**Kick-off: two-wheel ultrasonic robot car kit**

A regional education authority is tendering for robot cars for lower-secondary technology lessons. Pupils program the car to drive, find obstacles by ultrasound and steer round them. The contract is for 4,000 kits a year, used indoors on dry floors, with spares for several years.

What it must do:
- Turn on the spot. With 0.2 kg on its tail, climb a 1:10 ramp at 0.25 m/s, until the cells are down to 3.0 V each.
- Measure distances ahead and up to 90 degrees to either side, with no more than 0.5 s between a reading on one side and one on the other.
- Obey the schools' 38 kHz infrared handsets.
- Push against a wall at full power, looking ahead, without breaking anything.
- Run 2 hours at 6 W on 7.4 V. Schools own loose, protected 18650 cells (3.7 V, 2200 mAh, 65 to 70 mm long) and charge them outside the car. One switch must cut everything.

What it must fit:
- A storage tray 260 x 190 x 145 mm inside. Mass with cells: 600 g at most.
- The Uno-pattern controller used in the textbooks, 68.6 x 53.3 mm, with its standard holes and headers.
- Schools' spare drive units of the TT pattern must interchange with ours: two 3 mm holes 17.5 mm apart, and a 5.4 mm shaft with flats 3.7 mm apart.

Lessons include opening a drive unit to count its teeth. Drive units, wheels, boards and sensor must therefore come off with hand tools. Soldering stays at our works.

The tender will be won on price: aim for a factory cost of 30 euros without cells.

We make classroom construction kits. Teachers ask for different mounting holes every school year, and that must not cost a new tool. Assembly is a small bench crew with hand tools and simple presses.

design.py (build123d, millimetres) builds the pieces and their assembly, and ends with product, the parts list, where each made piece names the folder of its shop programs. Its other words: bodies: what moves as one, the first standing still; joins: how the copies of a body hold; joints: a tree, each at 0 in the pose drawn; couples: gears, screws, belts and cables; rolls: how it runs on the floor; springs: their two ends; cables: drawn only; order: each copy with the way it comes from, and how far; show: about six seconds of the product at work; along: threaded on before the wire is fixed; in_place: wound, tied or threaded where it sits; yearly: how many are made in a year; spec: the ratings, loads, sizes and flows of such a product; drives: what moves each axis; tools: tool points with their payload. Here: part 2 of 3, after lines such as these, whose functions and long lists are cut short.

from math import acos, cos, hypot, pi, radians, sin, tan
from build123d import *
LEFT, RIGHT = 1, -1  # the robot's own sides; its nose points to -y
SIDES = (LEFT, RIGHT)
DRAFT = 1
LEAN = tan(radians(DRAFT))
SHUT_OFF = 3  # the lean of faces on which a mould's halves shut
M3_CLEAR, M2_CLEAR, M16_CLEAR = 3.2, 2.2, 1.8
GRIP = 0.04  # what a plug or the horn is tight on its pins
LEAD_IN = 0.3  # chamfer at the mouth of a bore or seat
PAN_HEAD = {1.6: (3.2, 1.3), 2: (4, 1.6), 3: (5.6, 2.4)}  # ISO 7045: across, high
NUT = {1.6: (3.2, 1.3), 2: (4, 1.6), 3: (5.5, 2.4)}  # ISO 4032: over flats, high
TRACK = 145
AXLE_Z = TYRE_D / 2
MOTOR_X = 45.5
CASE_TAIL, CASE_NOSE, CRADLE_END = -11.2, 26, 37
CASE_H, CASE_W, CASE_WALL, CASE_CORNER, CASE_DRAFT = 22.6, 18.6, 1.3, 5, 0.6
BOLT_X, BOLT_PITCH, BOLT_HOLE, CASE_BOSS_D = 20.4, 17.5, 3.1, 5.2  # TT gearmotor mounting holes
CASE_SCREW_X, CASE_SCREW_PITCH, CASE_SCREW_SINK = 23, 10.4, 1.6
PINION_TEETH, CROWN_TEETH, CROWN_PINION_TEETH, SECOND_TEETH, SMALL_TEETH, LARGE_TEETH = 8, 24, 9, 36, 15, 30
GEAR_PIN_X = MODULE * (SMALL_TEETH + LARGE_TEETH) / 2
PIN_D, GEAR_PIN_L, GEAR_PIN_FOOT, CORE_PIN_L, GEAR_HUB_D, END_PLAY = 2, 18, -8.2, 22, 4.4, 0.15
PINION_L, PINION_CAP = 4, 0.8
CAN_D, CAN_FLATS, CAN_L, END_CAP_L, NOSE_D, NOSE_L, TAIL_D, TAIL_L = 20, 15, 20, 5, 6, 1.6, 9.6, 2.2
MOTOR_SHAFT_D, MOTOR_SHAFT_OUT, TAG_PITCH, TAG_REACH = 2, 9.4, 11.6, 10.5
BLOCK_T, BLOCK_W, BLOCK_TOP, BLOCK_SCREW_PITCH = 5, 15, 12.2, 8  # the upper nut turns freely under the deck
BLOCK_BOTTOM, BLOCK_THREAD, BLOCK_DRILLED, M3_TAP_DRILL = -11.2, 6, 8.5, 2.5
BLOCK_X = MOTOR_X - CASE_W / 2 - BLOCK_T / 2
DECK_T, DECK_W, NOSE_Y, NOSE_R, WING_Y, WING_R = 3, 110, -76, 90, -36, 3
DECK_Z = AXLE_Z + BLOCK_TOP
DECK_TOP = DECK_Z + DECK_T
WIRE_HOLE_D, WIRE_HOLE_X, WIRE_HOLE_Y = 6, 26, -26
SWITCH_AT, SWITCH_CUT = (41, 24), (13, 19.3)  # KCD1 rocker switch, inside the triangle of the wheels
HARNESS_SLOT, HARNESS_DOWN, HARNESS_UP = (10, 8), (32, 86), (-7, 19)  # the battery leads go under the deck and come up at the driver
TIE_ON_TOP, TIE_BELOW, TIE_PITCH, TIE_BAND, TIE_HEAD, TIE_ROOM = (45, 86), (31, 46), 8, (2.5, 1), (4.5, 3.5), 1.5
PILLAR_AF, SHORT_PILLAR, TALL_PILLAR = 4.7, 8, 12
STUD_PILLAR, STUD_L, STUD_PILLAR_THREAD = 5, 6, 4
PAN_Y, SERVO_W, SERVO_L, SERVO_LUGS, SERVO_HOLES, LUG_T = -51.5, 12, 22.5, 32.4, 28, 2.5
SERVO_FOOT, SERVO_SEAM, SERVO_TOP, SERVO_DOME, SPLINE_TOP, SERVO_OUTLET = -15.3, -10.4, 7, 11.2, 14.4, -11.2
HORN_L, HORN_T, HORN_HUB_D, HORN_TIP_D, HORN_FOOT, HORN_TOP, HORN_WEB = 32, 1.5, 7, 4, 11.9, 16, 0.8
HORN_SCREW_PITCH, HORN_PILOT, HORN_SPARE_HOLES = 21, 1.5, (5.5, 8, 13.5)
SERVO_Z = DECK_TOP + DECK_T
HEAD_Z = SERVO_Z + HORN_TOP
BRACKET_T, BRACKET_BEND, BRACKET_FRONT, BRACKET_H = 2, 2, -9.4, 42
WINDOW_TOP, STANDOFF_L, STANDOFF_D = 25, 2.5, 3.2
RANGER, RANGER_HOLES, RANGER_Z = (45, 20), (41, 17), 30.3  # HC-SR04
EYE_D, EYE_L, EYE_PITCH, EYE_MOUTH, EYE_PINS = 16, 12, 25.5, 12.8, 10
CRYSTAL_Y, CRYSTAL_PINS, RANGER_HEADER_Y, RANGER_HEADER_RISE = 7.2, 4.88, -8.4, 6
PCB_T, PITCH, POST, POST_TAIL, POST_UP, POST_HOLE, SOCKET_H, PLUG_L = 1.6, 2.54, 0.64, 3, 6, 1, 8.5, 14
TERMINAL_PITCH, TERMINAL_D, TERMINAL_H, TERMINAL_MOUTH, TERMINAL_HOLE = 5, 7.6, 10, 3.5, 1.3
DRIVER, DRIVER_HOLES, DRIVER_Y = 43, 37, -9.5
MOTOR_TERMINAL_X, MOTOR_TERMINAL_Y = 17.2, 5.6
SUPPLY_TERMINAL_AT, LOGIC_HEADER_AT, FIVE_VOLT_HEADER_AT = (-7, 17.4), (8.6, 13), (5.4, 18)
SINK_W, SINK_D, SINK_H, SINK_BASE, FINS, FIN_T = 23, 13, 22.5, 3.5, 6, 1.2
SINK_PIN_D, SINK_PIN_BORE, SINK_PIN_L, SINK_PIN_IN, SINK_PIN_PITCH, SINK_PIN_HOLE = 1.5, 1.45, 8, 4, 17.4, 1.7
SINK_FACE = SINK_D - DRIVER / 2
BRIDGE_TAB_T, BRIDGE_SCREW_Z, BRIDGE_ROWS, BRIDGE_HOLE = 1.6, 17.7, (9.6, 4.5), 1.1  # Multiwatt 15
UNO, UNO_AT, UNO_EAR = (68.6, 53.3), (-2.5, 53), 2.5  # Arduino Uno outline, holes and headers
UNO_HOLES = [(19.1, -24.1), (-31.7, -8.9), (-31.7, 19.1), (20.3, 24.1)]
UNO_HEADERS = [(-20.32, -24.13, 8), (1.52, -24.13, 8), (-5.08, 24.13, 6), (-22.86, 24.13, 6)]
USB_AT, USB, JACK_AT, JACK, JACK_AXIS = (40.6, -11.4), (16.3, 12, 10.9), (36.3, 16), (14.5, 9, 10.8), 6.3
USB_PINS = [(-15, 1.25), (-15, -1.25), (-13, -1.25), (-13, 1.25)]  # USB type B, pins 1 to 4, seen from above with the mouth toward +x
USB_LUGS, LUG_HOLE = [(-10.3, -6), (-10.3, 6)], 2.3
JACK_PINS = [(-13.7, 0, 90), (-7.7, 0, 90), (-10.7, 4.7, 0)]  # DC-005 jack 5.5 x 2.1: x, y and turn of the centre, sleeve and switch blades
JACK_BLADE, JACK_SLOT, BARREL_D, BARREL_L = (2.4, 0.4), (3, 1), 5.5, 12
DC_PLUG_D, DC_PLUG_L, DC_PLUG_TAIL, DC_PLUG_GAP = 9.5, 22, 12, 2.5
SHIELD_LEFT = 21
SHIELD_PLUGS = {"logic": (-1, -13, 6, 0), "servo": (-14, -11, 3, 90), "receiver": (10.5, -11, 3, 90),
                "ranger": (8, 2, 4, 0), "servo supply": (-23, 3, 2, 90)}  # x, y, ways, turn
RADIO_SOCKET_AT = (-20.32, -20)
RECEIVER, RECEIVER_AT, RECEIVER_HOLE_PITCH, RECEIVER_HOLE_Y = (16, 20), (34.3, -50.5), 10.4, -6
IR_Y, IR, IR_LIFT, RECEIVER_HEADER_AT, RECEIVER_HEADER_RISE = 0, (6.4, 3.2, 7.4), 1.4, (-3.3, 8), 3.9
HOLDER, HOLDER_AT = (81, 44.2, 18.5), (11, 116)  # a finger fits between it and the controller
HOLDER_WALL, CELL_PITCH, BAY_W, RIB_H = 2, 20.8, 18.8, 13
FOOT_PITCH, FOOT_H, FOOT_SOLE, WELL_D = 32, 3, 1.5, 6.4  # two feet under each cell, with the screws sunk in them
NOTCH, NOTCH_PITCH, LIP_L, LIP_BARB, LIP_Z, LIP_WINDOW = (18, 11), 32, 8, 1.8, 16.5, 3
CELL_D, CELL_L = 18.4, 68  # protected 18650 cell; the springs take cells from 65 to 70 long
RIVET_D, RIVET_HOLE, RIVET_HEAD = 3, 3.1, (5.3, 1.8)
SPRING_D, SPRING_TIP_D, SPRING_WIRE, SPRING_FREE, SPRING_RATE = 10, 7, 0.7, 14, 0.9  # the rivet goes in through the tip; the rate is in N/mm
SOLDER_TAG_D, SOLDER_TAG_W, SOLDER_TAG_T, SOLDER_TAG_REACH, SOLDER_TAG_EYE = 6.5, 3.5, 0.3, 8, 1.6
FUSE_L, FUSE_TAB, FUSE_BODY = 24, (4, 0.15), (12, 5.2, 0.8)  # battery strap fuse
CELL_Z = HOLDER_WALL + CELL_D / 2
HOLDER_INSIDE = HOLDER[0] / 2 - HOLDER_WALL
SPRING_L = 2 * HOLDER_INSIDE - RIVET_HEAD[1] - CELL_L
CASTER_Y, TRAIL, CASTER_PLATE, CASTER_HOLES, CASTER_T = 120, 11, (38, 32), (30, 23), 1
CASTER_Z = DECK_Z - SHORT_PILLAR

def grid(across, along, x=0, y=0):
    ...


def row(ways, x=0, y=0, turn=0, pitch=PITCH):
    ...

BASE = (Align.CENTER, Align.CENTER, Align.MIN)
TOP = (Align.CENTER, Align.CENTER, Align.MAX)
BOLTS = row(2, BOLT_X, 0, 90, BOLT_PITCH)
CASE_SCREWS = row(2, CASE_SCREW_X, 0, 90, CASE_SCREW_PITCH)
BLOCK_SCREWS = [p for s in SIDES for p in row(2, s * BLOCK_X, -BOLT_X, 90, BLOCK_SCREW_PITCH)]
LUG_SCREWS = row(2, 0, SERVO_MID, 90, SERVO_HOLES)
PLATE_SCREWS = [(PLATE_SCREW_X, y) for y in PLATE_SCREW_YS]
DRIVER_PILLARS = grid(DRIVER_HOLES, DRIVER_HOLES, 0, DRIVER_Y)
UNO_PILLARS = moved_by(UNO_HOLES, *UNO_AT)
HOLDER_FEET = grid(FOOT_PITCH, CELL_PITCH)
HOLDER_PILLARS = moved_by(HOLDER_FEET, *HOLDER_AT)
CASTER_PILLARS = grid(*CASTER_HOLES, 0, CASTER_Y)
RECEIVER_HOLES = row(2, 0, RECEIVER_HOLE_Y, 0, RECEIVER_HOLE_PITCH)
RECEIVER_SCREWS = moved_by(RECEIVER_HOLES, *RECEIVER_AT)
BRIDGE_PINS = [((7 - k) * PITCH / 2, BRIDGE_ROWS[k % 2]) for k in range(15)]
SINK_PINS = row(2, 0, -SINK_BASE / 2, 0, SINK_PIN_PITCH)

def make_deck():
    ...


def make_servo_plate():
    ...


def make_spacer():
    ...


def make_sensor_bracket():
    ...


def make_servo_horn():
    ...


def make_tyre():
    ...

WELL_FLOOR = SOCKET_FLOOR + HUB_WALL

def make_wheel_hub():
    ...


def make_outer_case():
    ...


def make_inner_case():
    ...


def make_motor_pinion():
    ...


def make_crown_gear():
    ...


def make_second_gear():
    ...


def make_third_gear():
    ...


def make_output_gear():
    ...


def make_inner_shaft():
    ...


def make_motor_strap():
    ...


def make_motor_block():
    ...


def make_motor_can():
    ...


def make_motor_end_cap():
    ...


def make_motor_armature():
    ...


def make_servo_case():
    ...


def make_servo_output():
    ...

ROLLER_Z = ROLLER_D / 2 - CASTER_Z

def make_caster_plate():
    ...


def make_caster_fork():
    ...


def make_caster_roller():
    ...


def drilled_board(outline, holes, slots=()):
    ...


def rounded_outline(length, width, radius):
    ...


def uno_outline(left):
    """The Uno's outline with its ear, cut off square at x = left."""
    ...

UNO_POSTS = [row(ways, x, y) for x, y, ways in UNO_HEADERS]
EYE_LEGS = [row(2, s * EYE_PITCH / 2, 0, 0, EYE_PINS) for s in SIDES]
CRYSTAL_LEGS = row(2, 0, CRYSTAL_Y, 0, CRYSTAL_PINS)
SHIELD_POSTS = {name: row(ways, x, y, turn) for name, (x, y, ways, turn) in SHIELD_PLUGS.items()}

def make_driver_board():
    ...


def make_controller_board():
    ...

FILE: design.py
def make_shield_board():
    return drilled_board(uno_outline(SHIELD_LEFT), [(POST_HOLE, sum([*UNO_POSTS, *SHIELD_POSTS.values()], row(6, *RADIO_SOCKET_AT)))])


def make_ranging_board():
    return drilled_board(rounded_outline(*RANGER, 0.5), [(M16_CLEAR, grid(*RANGER_HOLES)), (POST_HOLE, sum(EYE_LEGS, CRYSTAL_LEGS + row(4, 0, RANGER_HEADER_Y)))])


def make_receiver_board():
    return drilled_board(rounded_outline(*RECEIVER, 1.5), [(M2_CLEAR, RECEIVER_HOLES), (POST_HOLE, row(3, 0, IR_Y) + row(3, *RECEIVER_HEADER_AT))])


def fin_section():
    """The heat sink's extruded section; the chip's face lies on y = 0."""
    with BuildSketch() as section:
        Rectangle(SINK_W, SINK_BASE, align=(Align.CENTER, Align.MAX))
        with Locations(*row(FINS, pitch=(SINK_W - FIN_T) / (FINS - 1))):
            Rectangle(FIN_T, SINK_D, align=(Align.CENTER, Align.MAX))
        fillet(section.vertices(), 0.4)
    return section.sketch


def make_heat_sink():
    with BuildPart() as sink:
        extrude(fin_section(), amount=SINK_H)
        with Locations(Plane((0, 0, BRIDGE_SCREW_Z), z_dir=(0, 1, 0))):
            Hole(3 / 2, SINK_BASE + 1)
        with Locations(*SINK_PINS):
            Cylinder(SINK_PIN_BORE / 2, SINK_PIN_IN, align=BASE, mode=Mode.SUBTRACT)
    return sink.part


# Parts on the boards stand on z = 0 with their legs toward -z
def make_bridge_chip():
    with BuildPart() as chip:
        with BuildSketch(Plane.XZ):
            Polygon((-10, 3), (10, 3), (10, 18), (7.5, 20.5), (-7.5, 20.5), (-10, 18), align=None)
            with Locations((0, BRIDGE_SCREW_Z)):
                Circle(3.7 / 2, mode=Mode.SUBTRACT)
        extrude(amount=-BRIDGE_TAB_T)
        with Locations((0, 2.25, 3)):
            Box(20, 4.5, 10.7, align=BASE)
        for x, y in BRIDGE_PINS:
            with Locations((x, y, -POST_TAIL)):
                Box(0.7, 0.5, POST_TAIL + 3.5, align=BASE)
            with Locations((x, 3, 3)):
                Box(0.7, y - 3, 0.5, align=(Align.CENTER, Align.MIN, Align.MIN))
    return chip.part


def make_terminal_block(ways):
    front, legs = -TERMINAL_D / 2, row(ways, pitch=TERMINAL_PITCH)
    with BuildPart() as block:
        with BuildSketch(Plane.YZ):
            Polygon((front, 0), (-front, 0), (-front, 6.5), (2.2, TERMINAL_H), (-2.4, TERMINAL_H), (front, 6.5), align=None)
        extrude(amount=ways * TERMINAL_PITCH / 2, both=True)
        with Locations(*legs):
            Cylinder(0.5, POST_TAIL + 1, align=TOP)
            with Locations((0, 0, TERMINAL_H)):
                Hole(1.8, 1.2)
                Box(0.6, 3.2, 3.6, mode=Mode.SUBTRACT)
            with Locations((0, front, TERMINAL_MOUTH)):
                Box(3.2, 8, 3.4, mode=Mode.SUBTRACT)
    return block.part


def make_pin_header(ways):
    with BuildPart() as header:
        Box(ways * PITCH, PITCH, PITCH, align=BASE)
        with Locations(*[(x, y, -POST_TAIL) for x, y in row(ways)]):
            Box(POST, POST, POST_TAIL + PITCH + POST_UP, align=BASE)
    return header.part


def make_angled_header(ways, rise):
    with BuildPart() as header:
        Box(ways * PITCH, PITCH, PITCH, align=BASE)
        with Locations(*row(ways)):
            with Locations((0, 0, -POST_TAIL)):
                Box(POST, POST, POST_TAIL + rise + POST / 2, align=BASE)
            with Locations((0, 0, rise)):
                Box(POST, POST_UP + 0.5, POST, align=(Align.CENTER, Align.MAX, Align.CENTER))
    return header.part


def make_socket_strip(ways):
    with BuildPart() as strip:
        Box(ways * PITCH, PITCH, SOCKET_H, align=BASE)
        with Locations(*row(ways)):
            Box(POST, 0.4, POST_TAIL, align=TOP)
            with Locations((0, 0, SOCKET_H)):
                Box(POST - GRIP, POST - GRIP, POST_UP + 0.5, align=TOP, mode=Mode.SUBTRACT)
                Box(1.3, 1.3, 0.5, align=TOP, mode=Mode.SUBTRACT)
    return strip.part


def make_jumper_plug(ways):
    with BuildPart() as plug:
        Box(ways * PITCH, PITCH, PLUG_L, align=BASE)
        with Locations(*row(ways)):
            Box(POST - GRIP, POST - GRIP, POST_UP + 0.5, align=BASE, mode=Mode.SUBTRACT)
            with Locations((0, 0, PLUG_L)):
                Box(1.8, 1.8, 2, align=TOP, mode=Mode.SUBTRACT)
            with Locations((0, PITCH / 2, PLUG_L - 3.5)):
                Box(1.4, 0.6, 1.8, mode=Mode.SUBTRACT)
        with Locations(*row(ways - 1, y=PITCH / 2), *row(ways - 1, y=-PITCH / 2)):  # seams between the ways
            Box(0.15, 0.3, PLUG_L, align=BASE, mode=Mode.SUBTRACT)
    return plug.part


def make_usb_socket():
    with BuildPart() as socket:
        Box(*USB, align=(Align.MAX, Align.CENTER, Align.MIN))
        with BuildSketch(Plane.YZ):  # USB type B mouth
            Polygon((-4.2, 1.6), (4.2, 1.6), (4.2, 7.9), (2.8, 9.4), (-2.8, 9.4), (-4.2, 7.9), align=None)
            with Locations((0, 5.3)):
                Rectangle(5.6, 3.2, mode=Mode.SUBTRACT)
        extrude(amount=-8.5, mode=Mode.SUBTRACT)
        with Locations(*USB_PINS):
            Box(POST, 0.4, POST_TAIL, align=TOP)
        with Locations(*USB_LUGS):
            Box(1.6, 0.5, 2 * POST_TAIL)
    return socket.part


def make_dc_jack():
    with BuildPart() as jack:
        with BuildSketch(Plane.YZ):
            Rectangle(JACK[1], JACK_AXIS, align=(Align.CENTER, Align.MIN))
            with Locations((0, JACK_AXIS)):
                Circle(JACK[1] / 2 - 0.3)
        extrude(amount=-JACK[0])
        Box(3.5, *JACK[1:], align=(Align.MAX, Align.CENTER, Align.MIN))
        with BuildSketch(Plane.YZ):
            with Locations((0, JACK_AXIS)):
                Circle((BARREL_D - GRIP) / 2)
                Circle(1, mode=Mode.SUBTRACT)
        extrude(amount=DC_PLUG_GAP - BARREL_L, mode=Mode.SUBTRACT)
        with Locations(*[Pos(x, y, -POST_TAIL) * Rot(0, 0, turn) for x, y, turn in JACK_PINS]):
            Box(*JACK_BLADE, POST_TAIL + JACK_AXIS / 2, align=BASE)
    return jack.part


def make_dc_plug():
    with BuildPart() as plug:
        with BuildSketch():
            RectangleRounded(DC_PLUG_D, DC_PLUG_D, 3)
        extrude(amount=DC_PLUG_L)
        chamfer(plug.edges().group_by(Axis.Z)[-1], 1)
        with Locations((0, 0, DC_PLUG_L)):
            Cone(3, 2.4, DC_PLUG_TAIL, align=BASE)
        for k in range(1, 6):
            with Locations(Pos(0, 0, DC_PLUG_L + 2 * k) * Rot(0, 0, 90 * k)):
                with Locations((0, 3), (0, -3)):
                    Box(8, 2.6, 0.9, mode=Mode.SUBTRACT)
        Cylinder(BARREL_D / 2, BARREL_L, align=TOP)
        Cylinder(2.1 / 2, BARREL_L, align=TOP, mode=Mode.SUBTRACT)
    return plug.part


def make_transducer_can():
    with BuildPart() as can:
        Cylinder(EYE_D / 2, EYE_L, align=BASE)
        fillet(can.edges().group_by(Axis.Z)[-1], 0.6)
        with Locations((0, 0, EYE_L)):
            Hole(EYE_MOUTH / 2, 6)
        with Locations((0, 0, EYE_L - 6)):
            Cone(1, 3.5, 3.5, align=BASE)
        with Locations(*row(2, pitch=EYE_PINS)):
            Cylinder(0.4, POST_TAIL, align=TOP)
    return can.part


def make_transducer_mesh():
    weave = row(13, pitch=0.85)
    with BuildPart() as mesh:
        with Locations((0, 0, EYE_L - 6)):
            Cylinder(EYE_MOUTH / 2, 5.4, align=BASE)
            Cylinder(EYE_MOUTH / 2 - 1, 5.1, align=BASE, mode=Mode.SUBTRACT)
        with BuildSketch(Plane.XY.offset(EYE_L)):
            with Locations(*[(x, y) for x, _ in weave for y, _ in weave if x * x + y * y < 4.8 ** 2]):
                Rectangle(0.55, 0.55)
        extrude(amount=-2, mode=Mode.SUBTRACT)
    return mesh.part


def make_crystal():
    with BuildPart() as crystal:
        with BuildSketch():
            SlotOverall(10, 3.7)
        extrude(amount=3.5)
        fillet(crystal.edges().group_by(Axis.Z)[-1], 0.5)
        with BuildSketch():
            RectangleRounded(10.4, 4.6, 1.8)
        extrude(amount=0.6)
        with Locations(*row(2, pitch=CRYSTAL_PINS)):
            Cylinder(0.25, POST_TAIL, align=TOP)
    return crystal.part


IR_EYE = Plane.XZ.offset(IR[1] / 2).shift_origin((0, -IR[1] / 2, IR_LIFT + IR[2] - 3.1))


def make_receiver_shield():
    with BuildPart() as shield:
        with Locations((0, -0.5, IR_LIFT)):
            Box(IR[0], IR[1] + 1, IR[2], align=BASE)
        fillet(shield.edges().filter_by(Axis.Y).group_by(Axis.Z)[-1], 0.6)
        with BuildSketch(IR_EYE):
            Ellipse(2.2, 2.6)
        extrude(amount=1, mode=Mode.SUBTRACT)
        with BuildSketch(IR_EYE.offset(0.75)):
            Rectangle(5.6, 0.4, rotation=45)
            Rectangle(5.6, 0.4, rotation=-45)
        extrude(amount=0.25)
        with Locations(*[(x, y, -POST_TAIL) for x, y in row(3)]):
            Box(0.5, 0.4, POST_TAIL + IR_LIFT, align=BASE)
    return shield.part


def make_receiver_lens():
    with BuildPart() as lens:
        with BuildSketch(IR_EYE):
            Ellipse(2.2, 2.6)
        extrude(amount=0.7)
    return lens.part


# ---------------------------------------------------------------- supply

BAYS = [y for _, y in row(2, turn=90, pitch=CELL_PITCH)]
BAY_SIDE = (CELL_PITCH + BAY_W) / 2
WELL_SEAT = FOOT_SOLE - FOOT_H


def finger_notches():
    """The notches in the holder's side walls; the tongue between them springs."""
    with BuildSketch(Plane.XZ) as notches:
        with Locations(*row(2, 0, HOLDER[2], 0, NOTCH_PITCH)):
            Trapezoid(*NOTCH, 75, rotation=180, align=(Align.CENTER, Align.MIN))
    return notches.sketch


def lip_windows(top, into_wall=0):
    """The room through which the mould reaches under each lip, from the floor's underside to top; it narrows to the lip's length."""
    lean = tan(radians(SHUT_OFF))
    with BuildPart() as windows:
        with BuildSketch():
            with Locations(*row(2, turn=90, pitch=2 * (BAY_SIDE + HOLDER_WALL * lean) - LIP_WINDOW + into_wall)):
                Rectangle(LIP_L + 2 * LIP_Z * lean, LIP_WINDOW + into_wall)
        extrude(amount=top, taper=SHUT_OFF)
    return windows.part


def make_cell_holder():
    length, width, height = HOLDER
    with BuildPart() as lips:  # they snap over the cells, and their ends lean with the windows
        with BuildSketch(Plane.YZ):
            Polygon((BAY_SIDE + 0.3, LIP_Z - 1.8), (BAY_SIDE + 0.3, height), (BAY_SIDE - LIP_BARB, LIP_Z + 0.5), (BAY_SIDE - LIP_BARB, LIP_Z), align=None)
            mirror(about=Plane.YZ)
        extrude(amount=LIP_L, both=True)
        add(lip_windows(height, HOLDER_WALL), mode=Mode.INTERSECT)
    with BuildPart() as holder:
        with BuildSketch(Plane.YZ):
            Trapezoid(width - 2 * height * LEAN, height, 90 + DRAFT, align=(Align.CENTER, Align.MIN))
        extrude(amount=length / 2, both=True)
        fillet(holder.edges().filter_by(Axis.X).group_by(Axis.Z)[0], 1)
        with BuildSketch(Plane.XY.offset(HOLDER_WALL)):
            Rectangle(2 * HOLDER_INSIDE, 2 * BAY_SIDE)
        extrude(amount=height, taper=-CASE_DRAFT, mode=Mode.SUBTRACT)
        with BuildSketch(Plane.XY.offset(HOLDER_WALL)):  # a rib keeps each cell under its lip, and stiffens the floor
            Rectangle(2 * HOLDER_INSIDE + 1, CELL_PITCH - BAY_W)
        extrude(amount=RIB_H, taper=CASE_DRAFT)
        extrude(finger_notches(), amount=width, both=True, mode=Mode.SUBTRACT)
        add(lips.part)
        add(lip_windows(HOLDER_WALL), mode=Mode.SUBTRACT)
        with Locations(*HOLDER_FEET):
            Cone(WELL_D / 2 + HOLDER_WALL - 0.2, WELL_D / 2 + HOLDER_WALL, FOOT_H, align=TOP)
            with Locations((0, 0, WELL_SEAT)):
                Cone(WELL_D / 2, WELL_D / 2 + 0.2, HOLDER_WALL - WELL_SEAT, align=BASE, mode=Mode.SUBTRACT)
            Hole(M3_CLEAR / 2)
        with BuildSketch(Plane.YZ):
            with Locations(*[(y, CELL_Z) for y in BAYS]):
                Circle(RIVET_HOLE / 2)
        extrude(amount=length, both=True, mode=Mode.SUBTRACT)
    return holder.part


def make_rivet(grip):
    rim, crown = RIVET_HEAD[0] / 2, RIVET_HEAD[1]
    with BuildPart() as rivet:
        with BuildSketch(Plane.XZ):
            with BuildLine():
                TangentArc((0, crown), (rim, 0), tangent=(1, 0))
                Polyline((rim, 0), (RIVET_D / 2, 0), (RIVET_D / 2, -grip), (rim, -grip))
                TangentArc((0, -grip - crown), (rim, -grip), tangent=(1, 0))
                Line((0, crown), (0, -grip - crown))
            make_face()
        revolve(axis=Axis.Z)
    return rivet.part


def make_contact_spring():
    with BuildPart() as spring:
        Cone(SPRING_D / 2, SPRING_TIP_D / 2, SPRING_L, align=BASE)
        with Locations((0, 0, SPRING_WIRE)):
            Cone(SPRING_D / 2 - SPRING_WIRE, SPRING_TIP_D / 2 - SPRING_WIRE, SPRING_L - SPRING_WIRE, align=BASE, mode=Mode.SUBTRACT)
        Hole(RIVET_HOLE / 2)  # the first turn is wound in to an eye, which the rivet clamps
    return spring.part


def make_solder_tag():
    with BuildPart() as tag:
        with BuildSketch():
            Circle(SOLDER_TAG_D / 2)
            SlotCenterPoint((0, SOLDER_TAG_REACH / 2), (0, SOLDER_TAG_REACH), SOLDER_TAG_W)
            Circle(RIVET_HOLE / 2, mode=Mode.SUBTRACT)
            with Locations((0, SOLDER_TAG_REACH)):
                Circle(SOLDER_TAG_EYE / 2, mode=Mode.SUBTRACT)
        extrude(amount=SOLDER_TAG_T)
    return tag.part


def make_cell():
    with BuildPart() as cell:
        Cylinder(CELL_D / 2, CELL_L - 1.2, align=BASE)
        chamfer(cell.edges().filter_by(GeomType.CIRCLE), 0.4)
        Cylinder(3.3, CELL_L, align=BASE)
    return cell.part


def make_fuse():
    with BuildPart() as fuse:
        Box(FUSE_L, *FUSE_TAB, align=BASE)
        Box(*FUSE_BODY, align=BASE)
    return fuse.part


def make_rocker_switch():
    with BuildPart() as switch:
        Box(19, 12.7, 11, align=TOP)
        Box(21, 15, 2, align=BASE)
        with BuildSketch(Plane.XZ):
            Polygon((-8.3, 2), (8.3, 2), (8.3, 5.1), (-8.3, 3.1), align=None)
        extrude(amount=5, both=True)
        with Locations(*row(2, pitch=7)):
            Box(0.8, 4.8, 17.1, align=TOP)
    return switch.part


def make_cable_tie():
    """Drawn tight through the deck, which lies under z = 0, and round the wires above it; the tail is cut off."""
    width, band = TIE_BAND
    inside = (TIE_PITCH - band, DECK_T + TIE_ROOM)
    with BuildPart() as tie:
        with BuildSketch(Plane.XZ):
            with Locations((0, (TIE_ROOM - DECK_T) / 2)):
                RectangleRounded(*(size + 2 * band for size in inside), 0.6 + band)
                RectangleRounded(*inside, 0.6, mode=Mode.SUBTRACT)
        extrude(amount=width / 2, both=True)
        with Locations((TIE_PITCH / 4, 0, TIE_ROOM + band / 2)):
            Box(TIE_HEAD[0], TIE_HEAD[0], TIE_HEAD[1], align=BASE)
        fillet(tie.edges().group_by(Axis.Z)[-1], 0.5)
    return tie.part


# ---------------------------------------------------------------- fasteners

def crossed_screw(d, length, head_d, head_h, point, tip_d):
    with BuildPart() as screw:
        with BuildSketch(Plane.XZ):
            with BuildLine():
                Polyline((0.29 * head_d, head_h), (0, head_h), (0, -length), (tip_d / 2, -length), (d / 2, point - length), (d / 2, 0), (head_d / 2, 0), (head_d / 2, 0.45 * head_h))
                ThreePointArc((head_d / 2, 0.45 * head_h), (0.43 * head_d, 0.8 * head_h), (0.29 * head_d, head_h))
            make_face()
        revolve(axis=Axis.Z)
        for plane in (Plane.XZ, Plane.YZ):
            with BuildSketch(plane):
                Polygon((-0.27 * head_d, head_h), (-0.08 * head_d, 0.3 * head_h), (0.08 * head_d, 0.3 * head_h), (0.27 * head_d, head_h), align=None)
            extrude(amount=0.06 * head_d, both=True, mode=Mode.SUBTRACT)
    return screw.part


def make_pan_screw(d, length):
    return crossed_screw(d, length, *PAN_HEAD[d], 0.12 * d, 0.76 * d)


def make_tapping_screw(d, length):
    return crossed_screw(d, length, 1.9 * d, 0.83 * d, 0.8 * d, 0.2 * d)


def tapped_hexagon(d, flats, height):
    with BuildPart() as hexagon:
        with BuildSketch(Plane.XZ):
            Polygon((d / 2, 0), (flats / 2, 0), (0.6 * flats, 0.07 * flats), (0.6 * flats, height - 0.07 * flats), (flats / 2, height), (d / 2, height), align=None)
        revolve(axis=Axis.Z)
        with BuildSketch():
            RegularPolygon(flats / 2, 6, major_radius=False)
        extrude(amount=height, mode=Mode.INTERSECT)
    return hexagon.part


def make_nut(d):
    return tapped_hexagon(d, *NUT[d])


def make_pillar(length):
    return tapped_hexagon(3, PILLAR_AF, length)


def make_stud_pillar():
    with BuildPart() as pillar:
        add(make_pillar(STUD_PILLAR))
        with Locations((0, 0, -STUD_L)):
            Cylinder(3 / 2, STUD_L + STUD_PILLAR - STUD_PILLAR_THREAD, align=BASE)
        chamfer(pillar.edges().group_by(Axis.Z)[0], LEAD_IN)
    return pillar.part


def make_pin(d, length):
    with BuildPart() as pin:
        Cylinder(d / 2, length, align=BASE)
        chamfer(pin.edges().filter_by(GeomType.CIRCLE), 0.1 * d)
    return pin.part


def make_standoff():
    with BuildPart() as standoff:
        Cylinder(STANDOFF_D / 2, STANDOFF_L, align=BASE)
        Hole(M16_CLEAR / 2)
    return standoff.part


# ---------------------------------------------------------------- where things stand

FLIP = Rot(180, 0, 0)

GEARBOXES = [Plane((s * MOTOR_X, 0, AXLE_Z), x_dir=(0, -1, 0), z_dir=(s, 0, 0)).location for s in SIDES]
MOTORS = [box * Plane.YZ.offset(CASE_NOSE).location for box in GEARBOXES]
WHEELS = [box * Pos(0, 0, TRACK / 2 - MOTOR_X) for box in GEARBOXES]
SERVO = Pos(0, PAN_Y, SERVO_Z)
HEAD = Pos(0, PAN_Y, HEAD_Z)
RANGER_Y = PAN_Y + BRACKET_FRONT - STANDOFF_L - PCB_T
RANGER_BOARD = Plane((0, RANGER_Y, HEAD_Z + RANGER_Z), x_dir=(-1, 0, 0), z_dir=(0, 1, 0)).location
RANGER_HEADER = RANGER_BOARD * Pos(0, RANGER_HEADER_Y, PCB_T)
DRIVER_BOARD = Pos(0, DRIVER_Y, DECK_TOP + TALL_PILLAR)
SINK = DRIVER_BOARD * Pos(0, SINK_FACE, PCB_T)
MOTOR_TERMINALS = [DRIVER_BOARD * Pos(s * MOTOR_TERMINAL_X, MOTOR_TERMINAL_Y, PCB_T) * Rot(0, 0, s * 90) for s in SIDES]
SUPPLY_TERMINAL = DRIVER_BOARD * Pos(*SUPPLY_TERMINAL_AT, PCB_T) * Rot(0, 0, 180)
LOGIC_HEADER = DRIVER_BOARD * Pos(*LOGIC_HEADER_AT, PCB_T)
FIVE_VOLT_HEADER = DRIVER_BOARD * Pos(*FIVE_VOLT_HEADER_AT, PCB_T)
UNO_BOARD = Pos(*UNO_AT, DECK_TOP + SHORT_PILLAR)
SHIELD_BOARD = UNO_BOARD * Pos(0, 0, PCB_T + SOCKET_H + PITCH)
SHIELD_HEADER = {name: SHIELD_BOARD * Pos(x, y, PCB_T) * Rot(0, 0, turn) for name, (x, y, _, turn) in SHIELD_PLUGS.items()}
DC_PLUG = UNO_BOARD * Pos(JACK_AT[0] + DC_PLUG_GAP, JACK_AT[1], PCB_T + JACK_AXIS) * Rot(0, 90, 0)
RECEIVER_BOARD = Pos(*RECEIVER_AT, DECK_TOP + DECK_T)
RECEIVER_HEADER = RECEIVER_BOARD * Pos(*RECEIVER_HEADER_AT, PCB_T) * Rot(0, 0, 180)
CELL_HOLDER = Pos(*HOLDER_AT, DECK_TOP + STUD_PILLAR + FOOT_H)
CONTACTS = [CELL_HOLDER * Pos(-way * s * HOLDER_INSIDE, y, CELL_Z) * Rot(0, way * s * 90, 0) for way in (1, -1) for s, y in zip(SIDES, BAYS)]  # two minus, then two plus
HOLDER_END = {s: CELL_HOLDER * Plane((s * HOLDER[0] / 2, 0, CELL_Z), x_dir=(0, s, 0), z_dir=(s, 0, 0)).location for s in SIDES}
SOLDER_TAGS = [HOLDER_END[s] * Pos(across, 0) * Rot(0, 0, turn) for s, turn in ((LEFT, 0), (RIGHT, 180)) for across in BAYS]  # plus and minus lead, then the fuse's two
FUSE = HOLDER_END[RIGHT] * Pos(0, -SOLDER_TAG_REACH, SOLDER_TAG_T)
PLUS_GRIP = HOLDER_WALL + SOLDER_TAG_T
MINUS_GRIP = PLUS_GRIP + SPRING_WIRE
TIES = [Pos(*TIE_ON_TOP, DECK_TOP) * Rot(0, 0, 90), Pos(*TIE_BELOW, DECK_Z) * FLIP]
SWITCH = Pos(*SWITCH_AT, DECK_TOP) * Rot(0, 0, 90)
CASTER = Pos(0, CASTER_Y, CASTER_Z)
PLUG = {name: header * Pos(0, 0, PITCH) for name, header in {**SHIELD_HEADER, "driver": LOGIC_HEADER, "five volts": FIVE_VOLT_HEADER}.items()}
PLUG["head"] = RANGER_HEADER * Pos(0, -0.5, RANGER_HEADER_RISE) * Rot(90, 0, 0) * Rot(0, 0, 180)
PLUG["nose"] = RECEIVER_HEADER * Pos(0, -0.5, RECEIVER_HEADER_RISE) * Rot(90, 0, 0)

if __name__ == "__main__":
    deck, servo_plate, spacer, bracket, horn = make_deck(), make_servo_plate(), make_spacer(), make_sensor_bracket(), make_servo_horn()
    tyre, hub, block, strap = make_tyre(), make_wheel_hub(), make_motor_block(), make_motor_strap()
    outer_case, inner_case, output_gear, inner_shaft = make_outer_case(), make_inner_case(), make_output_gear(), make_inner_shaft()
    pinion, crown, second, third = make_motor_pinion(), make_crown_gear(), make_second_gear(), make_third_gear()
    can, end_cap, armature = make_motor_can(), make_motor_end_cap(), make_motor_armature()
    gear_pin, core_pin, sink_pin = make_pin(PIN_D, GEAR_PIN_L), make_pin(PIN_D, CORE_PIN_L), make_pin(SINK_PIN_D, SINK_PIN_L)
    eye, mesh, standoff, motor_terminal = make_transducer_can(), make_transducer_mesh(), make_standoff(), make_terminal_block(2)
    contact_rivet, spring_rivet, spring, cell = make_rivet(PLUS_GRIP), make_rivet(MINUS_GRIP), make_contact_spring(), make_cell()
    solder_tag, cable_tie = make_solder_tag(), make_cable_tie()
    short_pillar, tall_pillar, stud_pillar = make_pillar(SHORT_PILLAR), make_pillar(TALL_PILLAR), make_stud_pillar()
    header = {ways: make_pin_header(ways) for ways in (2, 3, 4, 6, 8)}
    socket = {ways: make_socket_strip(ways) for ways in (6, 8)}
    plug = {ways: make_jumper_plug(ways) for ways in (2, 3, 4, 6)}
    m3 = {length: make_pan_screw(3, length) for length in (5, 6, 8, 10, 30)}
    m2x12, m16x8, case_screw, tapping_screw = make_pan_screw(2, 12), make_pan_screw(1.6, 8), make_tapping_screw(1.7, 12), make_tapping_screw(2, 7)
    nut = {d: make_nut(d) for d in NUT}
    assembly = Compound(children=[
        Pos(0, 0, DECK_Z) * deck,  # Deck-1
        *[at * hub for at in WHEELS],  # Wheel hub
        *[at * tyre for at in WHEELS],  # Tyre
        *[at * Pos(0, 0, WELL_FLOOR) * tapping_screw for at in WHEELS],  # Wheel screw
        *[at * outer_case for at in GEARBOXES],  # Outer case
        *[at * inner_case for at in GEARBOXES],  # Inner case
        *[at * output_gear for at in GEARBOXES],  # Output gear
        *[at * FLIP * inner_shaft for at in GEARBOXES],  # Inner shaft
        *[at * Pos(0, 0, -CORE_PIN_L / 2) * core_pin for at in GEARBOXES],  # Core pin
        *[at * Pos(GEAR_PIN_X, 0, GEAR_PIN_FOOT) * gear_pin for at in GEARBOXES],  # Gear pin
        *[at * Pos(GEAR_PIN_X, 0) * crown for at in GEARBOXES],  # Crown gear
        *[at * second for at in GEARBOXES],  # Second gear
        *[at * Pos(GEAR_PIN_X, 0) * third for at in GEARBOXES],  # Third gear
        *[at * Pos(0, 0, PINION_L - MOTOR_SHAFT_OUT) * FLIP * pinion for at in MOTORS],  # Motor pinion
        *[at * can for at in MOTORS],  # Motor can
        *[at * end_cap for at in MOTORS],  # Motor end cap
        *[at * armature for at in MOTORS],  # Motor armature
        *[at * Pos(0, 0, CAN_L + END_CAP_L) * strap for at in MOTORS],  # Motor strap
        *[at * Pos(x, y, CASE_W / 2 - CASE_SCREW_SINK) * case_screw for at in GEARBOXES for x, y in CASE_SCREWS],  # Case screw
        *[Pos(s * BLOCK_X, -BOLT_X, AXLE_Z) * block for s in SIDES],  # Motor block
        *[at * Pos(x, y, CASE_W / 2) * m3[30] for at in GEARBOXES for x, y in BOLTS],  # Screw M3x30
        *[at * Pos(x, y, -CASE_W / 2 - BLOCK_T) * FLIP * nut[3] for at in GEARBOXES for x, y in BOLTS],  # Nut M3
        *[Pos(x, y, DECK_TOP) * m3[8] for x, y in BLOCK_SCREWS],  # Screw M3x8
        *[Pos(x, y, DECK_TOP) * tall_pillar for x, y in DRIVER_PILLARS],  # Tall pillar
        *[Pos(x, y, DECK_TOP) * short_pillar for x, y in UNO_PILLARS],  # Short pillar
        *[Pos(x, y, CASTER_Z) * short_pillar for x, y in CASTER_PILLARS],  # Short pillar
        *[Pos(x, y, DECK_Z) * FLIP * m3[6] for x, y in DRIVER_PILLARS + UNO_PILLARS],  # Screw M3x6
        *[Pos(x, y, DECK_TOP) * m3[6] for x, y in CASTER_PILLARS],  # Screw M3x6
        *[Pos(x, y, DECK_TOP + TALL_PILLAR + PCB_T) * m3[6] for x, y in DRIVER_PILLARS],  # Screw M3x6
        *[UNO_BOARD * Pos(x, y, PCB_T) * m3[6] for x, y in UNO_HOLES],  # Screw M3x6
        CASTER * make_caster_plate(),  # Caster plate-1
        CASTER * make_caster_fork(),  # Caster fork-1
        CASTER * Pos(0, TRAIL, ROLLER_Z) * Rot(0, 90, 0) * make_caster_roller(),  # Caster roller-1
        *[Pos(x, y, CASTER_Z - CASTER_T) * FLIP * m3[5] for x, y in CASTER_PILLARS],  # Screw M3x5
        Pos(0, PAN_Y, DECK_TOP) * servo_plate,  # Servo plate-1
        SERVO * make_servo_case(),  # Servo case-1
        SERVO * make_servo_output(),  # Servo output-1
        SERVO * Pos(*LUG_SCREWS[0], -DECK_T) * FLIP * m2x12,  # Screw M2x12
        SERVO * Pos(*LUG_SCREWS[1], -DECK_T) * FLIP * make_pan_screw(2, 8),  # Screw M2x8-1
        *[SERVO * Pos(x, y, LUG_T) * nut[2] for x, y in LUG_SCREWS],  # Nut M2
        *[SERVO * Pos(x, y) * m3[10] for x, y in PLATE_SCREWS],  # Screw M3x10
        *[SERVO * Pos(x, y, -2 * DECK_T) * FLIP * nut[3] for x, y in PLATE_SCREWS],  # Nut M3
        SERVO * horn,  # Servo horn-1
        SERVO * Pos(0, 0, SPLINE_TOP + HORN_WEB) * make_pan_screw(2, 5),  # Screw M2x5-1
        HEAD * bracket,  # Sensor bracket-1
        *[HEAD * Pos(x, y, BRACKET_T) * tapping_screw for x, y in row(2, pitch=HORN_SCREW_PITCH)],  # Horn screw
        RANGER_BOARD * make_ranging_board(),  # Ranging board-1
        *[RANGER_BOARD * Pos(s * EYE_PITCH / 2, 0) * FLIP * eye for s in SIDES],  # Transducer can
        *[RANGER_BOARD * Pos(s * EYE_PITCH / 2, 0) * FLIP * mesh for s in SIDES],  # Transducer mesh
        RANGER_BOARD * Pos(0, CRYSTAL_Y) * FLIP * make_crystal(),  # Crystal-1
        RANGER_HEADER * make_angled_header(4, RANGER_HEADER_RISE),  # Angled header 4 way-1
        *[RANGER_BOARD * Pos(x, y, PCB_T) * standoff for x, y in grid(*RANGER_HOLES)],  # Standoff
        *[RANGER_BOARD * Pos(x, y) * FLIP * m16x8 for x, y in grid(*RANGER_HOLES)],  # Screw M1.6x8
        *[RANGER_BOARD * Pos(x, y, PCB_T + STANDOFF_L + BRACKET_T) * nut[1.6] for x, y in grid(*RANGER_HOLES)],  # Nut M1.6
        DRIVER_BOARD * make_driver_board(),  # Driver board-1
        SINK * make_heat_sink(),  # Heat sink-1
        *[SINK * Pos(x, y, SINK_PIN_IN - SINK_PIN_L) * sink_pin for x, y in SINK_PINS],  # Sink pin
        SINK * make_bridge_chip(),  # Bridge chip-1
        SINK * Pos(0, BRIDGE_TAB_T, BRIDGE_SCREW_Z) * Rot(-90, 0, 0) * m3[5],  # Screw M3x5
        *[at * motor_terminal for at in MOTOR_TERMINALS],  # Motor terminal
        SUPPLY_TERMINAL * make_terminal_block(3),  # Supply terminal-1
        LOGIC_HEADER * header[6],  # Header 6 way-1
        UNO_BOARD * make_controller_board(),  # Controller board-1
        *[UNO_BOARD * Pos(x, y, PCB_T) * socket[8] for x, y, _ in UNO_HEADERS[:2]],  # Socket 8 way
        *[UNO_BOARD * Pos(x, y, PCB_T) * socket[6] for x, y, _ in UNO_HEADERS[2:]],  # Socket 6 way
        UNO_BOARD * Pos(*USB_AT, PCB_T) * make_usb_socket(),  # USB socket-1
        UNO_BOARD * Pos(*JACK_AT, PCB_T) * make_dc_jack(),  # DC jack-1
        DC_PLUG * make_dc_plug(),  # DC plug-1
        SHIELD_BOARD * make_shield_board(),  # Shield board-1
        *[SHIELD_BOARD * Pos(x, y) * FLIP * header[8] for x, y, _ in UNO_HEADERS[:2]],  # Header 8 way
        *[SHIELD_BOARD * Pos(x, y) * FLIP * header[6] for x, y, _ in UNO_HEADERS[2:]],  # Header 6 way
        SHIELD_HEADER["logic"] * header[6],  # Header 6 way
        SHIELD_HEADER["ranger"] * header[4],  # Header 4 way-1
        *[SHIELD_HEADER[name] * header[3] for name in ("servo", "receiver")],  # Header 3 way
        SHIELD_HEADER["servo supply"] * header[2],  # Header 2 way-1
        SHIELD_BOARD * Pos(*RADIO_SOCKET_AT, PCB_T) * socket[6],  # Socket 6 way
        *[PLUG[name] * plug[6] for name in ("driver", "logic")],  # Plug 6 way
        *[PLUG[name] * plug[4] for name in ("head", "ranger")],  # Plug 4 way
        *[PLUG[name] * plug[3] for name in ("servo", "receiver", "nose")],  # Plug 3 way
        FIVE_VOLT_HEADER * header[2],  # Header 2 way-2
        *[PLUG[name] * plug[2] for name in ("servo supply", "five volts")],  # Plug 2 way
        *[Pos(x, y, DECK_TOP) * spacer for x, y in RECEIVER_SCREWS],  # Spacer
        RECEIVER_BOARD * make_receiver_board(),  # Receiver board-1
        RECEIVER_BOARD * Pos(0, IR_Y, PCB_T) * make_receiver_shield(),  # Receiver shield-1
        RECEIVER_BOARD * Pos(0, IR_Y, PCB_T) * make_receiver_lens(),  # Receiver lens-1
        RECEIVER_HEADER * make_angled_header(3, RECEIVER_HEADER_RISE),  # Angled header 3 way-1
        *[RECEIVER_BOARD * Pos(x, y, PCB_T) * m2x12 for x, y in RECEIVER_HOLES],  # Screw M2x12
        *[Pos(x, y, DECK_Z) * FLIP * nut[2] for x, y in RECEIVER_SCREWS],  # Nut M2
        CELL_HOLDER * make_cell_holder(),  # Cell holder-1
        *[Pos(x, y, DECK_TOP) * stud_pillar for x, y in HOLDER_PILLARS],  # Stud pillar
        *[Pos(x, y, DECK_Z) * FLIP * nut[3] for x, y in HOLDER_PILLARS],  # Nut M3
        *[CELL_HOLDER * Pos(x, y, WELL_SEAT) * m3[5] for x, y in HOLDER_FEET],  # Screw M3x5
        *[at * solder_tag for at in SOLDER_TAGS],  # Solder tag
        *[at * Pos(0, 0, SPRING_WIRE) * spring_rivet for at in CONTACTS[:2]],  # Spring rivet
        *[at * contact_rivet for at in CONTACTS[2:]],  # Contact rivet
        *[at * spring for at in CONTACTS[:2]],  # Contact spring
        *[at * Pos(0, 0, SPRING_L) * cell for at in CONTACTS[:2]],  # Cell
        FUSE * make_fuse(),  # Fuse-1
        SWITCH * make_rocker_switch(),  # Switch-1
        *[at * cable_tie for at in TIES],  # Cable tie
    ])


# ---------------------------------------------------------------- cables

WIRE_D, SERVO_WIRE_D, SUPPLY_WIRE_D, RIBBON = 1.3, 1.2, 1.4, 1.4
UP, DOWN, AHEAD, BACK, TO_LEFT, TO_RIGHT = (0, 0, 1), (0, 0, -1), (0, -1, 0), (0, 1, 0), (1, 0, 0), (-1, 0, 0)


def spot(at, x=0, y=0, z=0):
    return tuple(round(v, 2) for v in (at * Pos(x, y, z)).position)


def wire(d, colour, leaves, points, arrives, on_head=0):
    """One wire through points, with the way it leaves the first and arrives at the last; the first on_head points pan with the head."""
    points = [Vector(p) for p in points]
    ways = [Vector(leaves), *((b - a).normalized() * (c - b).length + (c - b).normalized() * (b - a).length for a, b, c in zip(points, points[1:], points[2:])), Vector(arrives)]
    return {"d": d, "finish": colour + " plastic",
            "through": [["head" if k < on_head else "chassis", [round(v, 2) for v in p], [round(v, 3) for v in w.normalized()]] for k, (p, w) in enumerate(zip(points, ways))]}


def ribbon(d, colours, leaves, stations, arrives, on_head=0):
    """Wires side by side; a station is their middle and the step from one to the next."""
    return [wire(d, colour, leaves, [Vector(p) + Vector(step) * (k - (len(colours) - 1) / 2) for p, step in stations], arrives, on_head) for k, colour in enumerate(colours)]


def plug_tail(name):
    return spot(PLUG[name], z=PLUG_L - 1)


def motor_leads(s, motor, terminal):
    tags = sorted((spot(motor, x, -TAG_REACH, CAN_L + 2.2) for x, _ in row(2, pitch=TAG_PITCH)), key=lambda p: p[2])
    mouths = sorted((spot(terminal, x, -1, TERMINAL_MOUTH) for x, _ in row(2, pitch=TERMINAL_PITCH)), key=lambda p: p[1])
    under = [[(s * 28.5, -41, 35)], [(s * 29.5, -42, 38), (s * 27.5, -33, 38.6)]]
    leads = []
    for k, colour in enumerate(("black", "red")[::s]):
        x, y = s * (WIRE_HOLE_X + 1.6 * k - 0.8), mouths[k][1]
        leads.append(wire(WIRE_D, colour, (-s, 0.3, 0.8 - k), [tags[k], *under[k], (x, WIRE_HOLE_Y - 0.5, DECK_Z + 1), (x + s, -21, 52.5), (s * 28.5, y - 4, 59), mouths[k]], (-s, 0, 0)))
    return leads


def supply_way(k):
    """A point in a mouth of the driver's supply terminal: 0 battery, 1 its return, 2 the controller's return."""
    return spot(SUPPLY_TERMINAL, (k - 1) * TERMINAL_PITCH, -1, TERMINAL_MOUTH)


def harness(k):
    """The way of wire k of four side by side: through the tie on the deck, down through the slot and forward through the tie below."""
    step, above, below = (k - 1.5) * (SUPPLY_WIRE_D + 0.1), DECK_TOP + TIE_ROOM / 2, DECK_Z - TIE_ROOM / 2
    (top_x, top_y), (slot_x, slot_y), (low_x, low_y) = TIE_ON_TOP, HARNESS_DOWN, TIE_BELOW
    return [(top_x + 4, top_y + step, above + 0.1), (top_x, top_y + step, above), (top_x - 7, top_y + step, above + 0.6), (slot_x + 0.5, slot_y + step, DECK_Z + DECK_T / 2),
            (slot_x - 5.5 - 0.7 * step, slot_y - 5 + 0.7 * step, below - 5.5), (slot_x - 6 - step, slot_y - 17, below - 3), (low_x - step, low_y + 7, below - 0.2),
            (low_x - step, low_y, below), (low_x - step, low_y - 4, below - 0.4)]


def up_to_terminal(k):
    """From under the deck through the slot behind the driver into way k of its supply terminal."""
    (slot_x, slot_y), (x, y, z) = HARNESS_UP, supply_way(k)
    step, lane = 2 * (1 - k), slot_y + (-1.5, 1.5, 0)[k]
    return [(slot_x + 11, lane, DECK_Z - 4.5), (slot_x + 1.2 + step, lane, DECK_Z + 1), (x, slot_y + 1, z - 8), (x, y + 5, z - 0.4), (x, y, z)]


ALONG_X, ALONG_Y, FLAT_X = (PITCH, 0, 0), (0, PITCH, 0), (RIBBON, 0, 0)
PLUS_TAG, MINUS_TAG = (spot(at, 0, SOLDER_TAG_REACH, SOLDER_TAG_T) for at in SOLDER_TAGS[:2])
SWITCH_OUT, SWITCH_IN = (spot(SWITCH, x, 0, -16) for x, _ in row(2, pitch=7))
DC_PLUG_END = Vector(spot(DC_PLUG, z=DC_PLUG_L + DC_PLUG_TAIL))

CABLES = [
    *[lead for s, motor, terminal in zip(SIDES, MOTORS, MOTOR_TERMINALS) for lead in motor_leads(s, motor, terminal)],
    # driver logic
    *ribbon(WIRE_D, ["#3cb8b0", "#2f6fd6", "#b070b8", "#c9c9cf", "white", "#55555a"], UP,
            [(plug_tail("driver"), ALONG_X), ((6.5, 3, 98), FLAT_X), ((5.4, 5, 120), FLAT_X), ((2.5, 18, 129.5), FLAT_X), ((-3, 34, 118), FLAT_X), (plug_tail("logic"), ALONG_X)], DOWN),
    # range finder: the loop over the pan axis takes up the head's turn
    *ribbon(WIRE_D, ["#6b3a26", "red", "orange", "yellow"], DOWN,
            [(plug_tail("head"), ALONG_X), ((0.4, -54, 70.4), (2.2, 0, 0)), ((2.5, -44.5, 73.6), FLAT_X), ((2, -47, 91), FLAT_X), ((0, -33, 113), FLAT_X), ((5, -10, 113), FLAT_X),
             ((15, 18, 110), FLAT_X), ((9, 49, 104), FLAT_X), (plug_tail("ranger"), ALONG_X)], DOWN, on_head=4),
    # servo: a tight loop out of its front, then along under the deck to the slot
    *ribbon(SERVO_WIRE_D, ["#6b3a26", "red", "orange"], AHEAD,
            [(spot(SERVO, 0, 0.8 - SERVO_W / 2, SERVO_OUTLET), (1.2, 0, 0)), ((-0.5, -64, 36.5), (1.1, -0.4, -0.2)), ((-5.5, -63.5, 33.3), (0, -1, -0.7)), ((-9.3, -57, 38.5), (-0.6, -0.7, -0.8)),
             ((-14, -50, 42.5), (-0.5, -1.1, 0)), ((-22.5, -47, 42), (0, -1.2, 0)), ((-26.3, -47, 47.5), (0.3, -1.2, 0)), ((-23.5, -42, 63), (1.1, -0.5, 0)), ((-17, -29, 79), (1.2, 0, 0)),
             ((-10.5, -15, 93), (1.2, 0, 0)), ((-6, 11, 119.5), (1.2, 0, 0)), ((-13, 36, 111), (0.9, 0.9, 0)), (plug_tail("servo"), ALONG_Y)], DOWN),
    # infrared receiver
    *ribbon(WIRE_D, ["#77777c", "white", "black"], BACK,
            [(plug_tail("nose"), ALONG_X), ((29, -21.5, 62), (1.7, 0, 0)), ((19, -17, 78), FLAT_X), ((12, -10, 90), FLAT_X), ((15, 10, 103), FLAT_X), ((11, 35, 102), (1, 1, 0)), (plug_tail("receiver"), ALONG_Y)], DOWN),
    # five volts and ground for the servo, from the driver to the shield
    *ribbon(WIRE_D, ["#77777c", "black"], UP,
            [(plug_tail("five volts"), ALONG_X), ((1.5, 14, 88), (1.2, 0.8, 0)), ((-11, 27, 99), (1.1, 1, 0)), ((-21, 44, 100), (1, 1.1, 0)), (plug_tail("servo supply"), ALONG_Y)], DOWN),
    # the fuse links the cells in series; plus goes through the switch, and both poles to the driver
    wire(SUPPLY_WIRE_D, "red", (1, 0, 0.3), [PLUS_TAG, (61, 104, 74.5), (68, 99, 64), (62, 90, 55.5), *harness(2), (31.5, 34.5, 39.5), (35, 29.5, 33.8), SWITCH_IN], (1, -0.2, -0.1)),
    wire(SUPPLY_WIRE_D, "black", (1, 0, 0.5), [MINUS_TAG, (63, 123, 76), (72, 112, 64), (65, 95, 52.5), *harness(3), (25.5, 30, 42.5), (16, 23, 41.2), *up_to_terminal(1)], AHEAD),
    wire(SUPPLY_WIRE_D, "red", TO_RIGHT, [Vector(SWITCH_OUT) + (-1.5, 0, 0), (33.5, 19.5, 34.5), (25, 18, 40.3), *up_to_terminal(0)], AHEAD),
    # the barrel plug's pair takes the same way: plus from the switch, minus to the driver
    wire(SUPPLY_WIRE_D, "red", TO_LEFT, [DC_PLUG_END - (0, 0, 0.75), (76.5, 73.5, 59), (71, 81, 52.5), (60, 83.7, 49.8), *harness(0), (33.2, 33, 40.5), (33.5, 25.5, 35), Vector(SWITCH_OUT) + (0, 0.9, 0)], (1, -0.3, -0.1)),
    wire(SUPPLY_WIRE_D, "black", TO_LEFT, [DC_PLUG_END + (0, 0, 0.75), (78, 74, 60), (72, 82.2, 54), (60, 85.2, 51), *harness(1), (29.5, 30, 42), (20, 22, 41.2), *up_to_terminal(2)], AHEAD),
]


# ---------------------------------------------------------------- the product

def copies(piece, first, last):
    return [f"{piece}-{k}" for k in range(first, last + 1)]


def put(names, way=None, travel=20):
    names = [names] if isinstance(names, str) else names
    return {"put": names, "from": list(way), "travel": travel} if way else {"put": names}


def made(folder, material, finish, **more):
    return {"folder": folder, "material": material, "finish": finish, **more}


def bought(name, finish, material, grams, **more):
    return {"bought": name, "finish": finish, "material": material, "grams": grams, **more}


def tapped(d, pitch, start, end):
    return {"male": False, "d": d, "pitch": pitch, "from": list(start), "to": list(end)}


def hinge(name, on, moves, at, axis, **more):
    return {"name": name, "type": "hinge", "on": on, "moves": moves, "at": list(at), "axis": list(axis), **more}


def wheel_drive(n, side, s):
    """Bodies, joints, gear pairs, joins and assembly steps of one gearmotor with its wheel."""
    c = lambda *pieces: [f"{piece}-{n}" for piece in pieces]
    pair = lambda piece: copies(piece, 2 * n - 1, 2 * n)
    box, out, inward = GEARBOXES[n - 1], (s, 0, 0), (-s, 0, 0)
    wheel, third, second, crown, rotor = (f"{side} {what}" for what in ("wheel", "third gear", "second gear", "crown gear", "rotor"))
    return {
        "bodies": {wheel: c("Wheel hub", "Tyre", "Wheel screw", "Output gear", "Core pin", "Inner shaft"), third: c("Third gear"), second: c("Second gear"), crown: c("Crown gear"),
                   rotor: c("Motor armature", "Motor pinion")},
        "joints": [*(hinge(name, "chassis", name, spot(box, x), TO_LEFT) for name, x in ((wheel, 0), (third, GEAR_PIN_X), (second, 0), (crown, GEAR_PIN_X))),
                   hinge(rotor, "chassis", rotor, spot(box, CASE_NOSE), AHEAD)],
        "couples": [{"follows": third, "drive": wheel, "ratio": -LARGE_TEETH / SMALL_TEETH, "between": c("Third gear", "Output gear")},
                    {"follows": second, "drive": third, "ratio": -LARGE_TEETH / SMALL_TEETH, "between": c("Second gear", "Third gear")},
                    {"follows": crown, "drive": second, "ratio": -SECOND_TEETH / CROWN_PINION_TEETH, "between": c("Crown gear", "Second gear")},
                    {"follows": rotor, "drive": crown, "ratio": s * CROWN_TEETH / PINION_TEETH, "between": c("Motor pinion", "Crown gear")}],
        # The gear pin lies captive between the halves; gears and journals run in grease
        "joins": [[*c("Core pin", "Inner shaft"), "press"],  # on a knurl, 0.2 tight, which is drawn plain
                  [*c("Core pin", "Output gear"), "press"],  # on the plain end, over which the second gear slides first
                  [*c("Motor pinion", "Motor armature"), "press"],  # on a knurl, 0.2 tight, which is drawn plain
                  [*c("Wheel hub", "Output gear"), "press"],  # the flats drive the wheel, and its screw keeps it on
                  [*c("Tyre", "Wheel hub"), "press"],  # stretched over the flange and onto the drum
                  [*c("Motor strap", "Inner case"), "snap"], [*c("Motor strap", "Outer case"), "snap"]],
        "steps": [{"group": f"{side} motor", "steps": [put(c("Motor can", "Motor end cap", "Motor armature")), put(c("Motor pinion"), BACK, 10)]},
                  {"group": f"{side} gearmotor", "steps": [
                      put(c("Inner case")), *(put(c(piece), out, 35) for piece in ("Gear pin", "Inner shaft", "Core pin", "Crown gear", "Second gear", "Third gear", "Output gear", "Outer case")),
                      put(pair("Case screw"), out), put(f"@{side} motor", AHEAD, 30), put(c("Motor strap"), AHEAD, 30),
                      put(c("Motor block"), inward), put(pair("Screw M3x30"), out, 35), put(pair("Nut M3"), inward, 10)]},
                  put(f"@{side} gearmotor", DOWN, 30), put(pair("Screw M3x8"), UP)],
        "last": [{"group": f"{side} tyred wheel", "steps": [put(c("Wheel hub")), put(c("Tyre"), out, 30)]}, put(f"@{side} tyred wheel", out, 30), put(c("Wheel screw"), out, 30)],
        "drive": {"joint": wheel, "by": c("Motor can", "Motor armature"), "rated": 0.03, "peak": 0.08, "speed": 1200, "brake": False},
    }


WHEEL_DRIVES = [wheel_drive(1, "left", LEFT), wheel_drive(2, "right", RIGHT)]
MOTOR, SERVO_UNIT = "brushed DC motor, size 130, 3-6 V 1.2 A stalled, shaft end knurled to 2.15", "SG90 micro servo 4.8-6 V 0.18 N m"
CASTER_UNIT, TRANSDUCER, IR_UNIT = "swivel castor 25 mm, ball race, plate 38 x 32", "ultrasonic transducer 16 mm 40 kHz", "VS1838B infrared receiver 38 kHz 5 V"
SOLDERED = {
    "Driver board-1": ["Bridge chip-1", *copies("Sink pin", 1, 2), *copies("Motor terminal", 1, 2), "Supply terminal-1", "Header 6 way-1", "Header 2 way-2"],
    "Controller board-1": [*copies("Socket 8 way", 1, 2), *copies("Socket 6 way", 1, 2), "USB socket-1", "DC jack-1"],
    "Shield board-1": [*copies("Header 8 way", 1, 2), *copies("Header 6 way", 2, 4), "Header 4 way-1", *copies("Header 3 way", 1, 2), "Header 2 way-1", "Socket 6 way-3"],
    "Ranging board-1": [*copies("Transducer can", 1, 2), "Crystal-1", "Angled header 4 way-1"],
    "Receiver board-1": ["Receiver shield-1", "Angled header 3 way-1"],
}
PLUGGED = [("Plug 6 way-1", "Header 6 way-1"), ("Plug 6 way-2", "Header 6 way-4"), ("Plug 4 way-2", "Header 4 way-1"), ("Plug 3 way-1", "Header 3 way-1"),
           ("Plug 3 way-2", "Header 3 way-2"), ("Plug 2 way-1", "Header 2 way-1"), ("Plug 2 way-2", "Header 2 way-2"),
           ("Plug 4 way-1", "Angled header 4 way-1"), ("Plug 3 way-3", "Angled header 3 way-1"),
           ("DC plug-1", "DC jack-1"), *((f"Header {ways} way-{k + ways % 4 // 2}", f"Socket {ways} way-{k}") for ways in (8, 6) for k in (1, 2))]

product = {
    "name": "Two-wheel ultrasonic robot car",
    "yearly": 4000,
    "pieces": {
        "Deck": made("deck", "PETG", "black plastic"),
        "Servo plate": made("servo_plate", "PETG", "black plastic"),
        "Spacer": made("spacer", "PETG", "black plastic"),
        "Sensor bracket": made("sensor_bracket", "PETG", "black plastic"),
        "Servo horn": made("servo_horn", "PA6", "white plastic"),
        "Wheel hub": made("wheel_hub", "ABS", "#f0ae0a plastic"),
        "Tyre": made("tyre", "rubber NR", "black rubber"),
        "Outer case": made("outer_case", "ABS", "#e6d022 plastic"),
        "Inner case": made("inner_case", "ABS", "#e6d022 plastic"),
        "Motor pinion": made("motor_pinion", "PA6", "white plastic"),
        "Crown gear": made("crown_gear", "acetal (POM)", "white plastic"),
        "Second gear": made("second_gear", "PA6", "white plastic"),
        "Third gear": made("third_gear", "acetal (POM)", "white plastic"),
        "Output gear": made("output_gear", "PA6", "white plastic"),
        "Inner shaft": made("inner_shaft", "PA6", "white plastic"),
        "Motor strap": made("motor_strap", "TPU", "clear"),
        "Motor block": made("motor_block", "aluminium 6061-T6", "aluminium", threads=[
            tapped(3, 0.5, (x, y, BLOCK_TOP), (x, y, BLOCK_TOP - BLOCK_THREAD)) for x, y in row(2, turn=90, pitch=BLOCK_SCREW_PITCH)]),

        "Heat sink": made("heat_sink", "aluminium 6063-T6", "black anodised", threads=[tapped(3, 0.5, (0, 0, BRIDGE_SCREW_Z), (0, -SINK_BASE, BRIDGE_SCREW_Z))]),
        "Cell holder": made("cell_holder", "PP", "black plastic"),
        "Driver board": made("driver_board", "FR4", "#b3202a plastic"),
        "Controller board": made("controller_board", "FR4", "black plastic"),
        "Shield board": made("shield_board", "FR4", "#1d4f86 plastic"),
        "Ranging board": made("ranging_board", "FR4", "#12467e plastic"),
        "Receiver board": made("receiver_board", "FR4", "black plastic"),
        "Motor can": bought(MOTOR, "zinc steel", "steel", 10),
        "Motor end cap": bought(MOTOR, "black plastic", "PA6", 1),
        "Motor armature": bought(MOTOR, "steel", "steel", 6),
        "Servo case": bought(SERVO_UNIT, "#2a35b8 plastic", "PC", 8.5),
        "Servo output": bought(SERVO_UNIT, "white plastic", "acetal (POM)", 0.5, threads=[tapped(2, 0.4, (0, 0, SPLINE_TOP), (0, 0, SPLINE_TOP - 5))]),
        "Caster plate": bought(CASTER_UNIT, "zinc steel", "steel", 16),
        "Caster fork": bought(CASTER_UNIT, "zinc steel", "steel", 12),
        "Caster roller": bought(CASTER_UNIT, "white plastic", "PP", 5),
        "Transducer can": bought(TRANSDUCER, "aluminium", "aluminium", 1.8),
        "Transducer mesh": bought(TRANSDUCER, "black plastic", "PA6", 0.2),
        "Crystal": bought("quartz crystal HC-49S 8 MHz", "nickel", "steel", 0.5),
        "Receiver shield": bought(IR_UNIT, "nickel", "steel", 0.4),
        "Receiver lens": bought(IR_UNIT, "black plastic", "PC", 0.1),
        "Bridge chip": bought("L298N dual H-bridge chip, Multiwatt 15, 46 V 2 A", "black plastic", "copper", 5),
        "Sink pin": bought("knurled solder pin 1.5 x 8, tinned brass", "tin", "brass", 0.1),
        "Motor terminal": bought("screw terminal block KF301 2 way 5 mm 10 A", "#1f74d8 plastic", "PA6", 1.4),
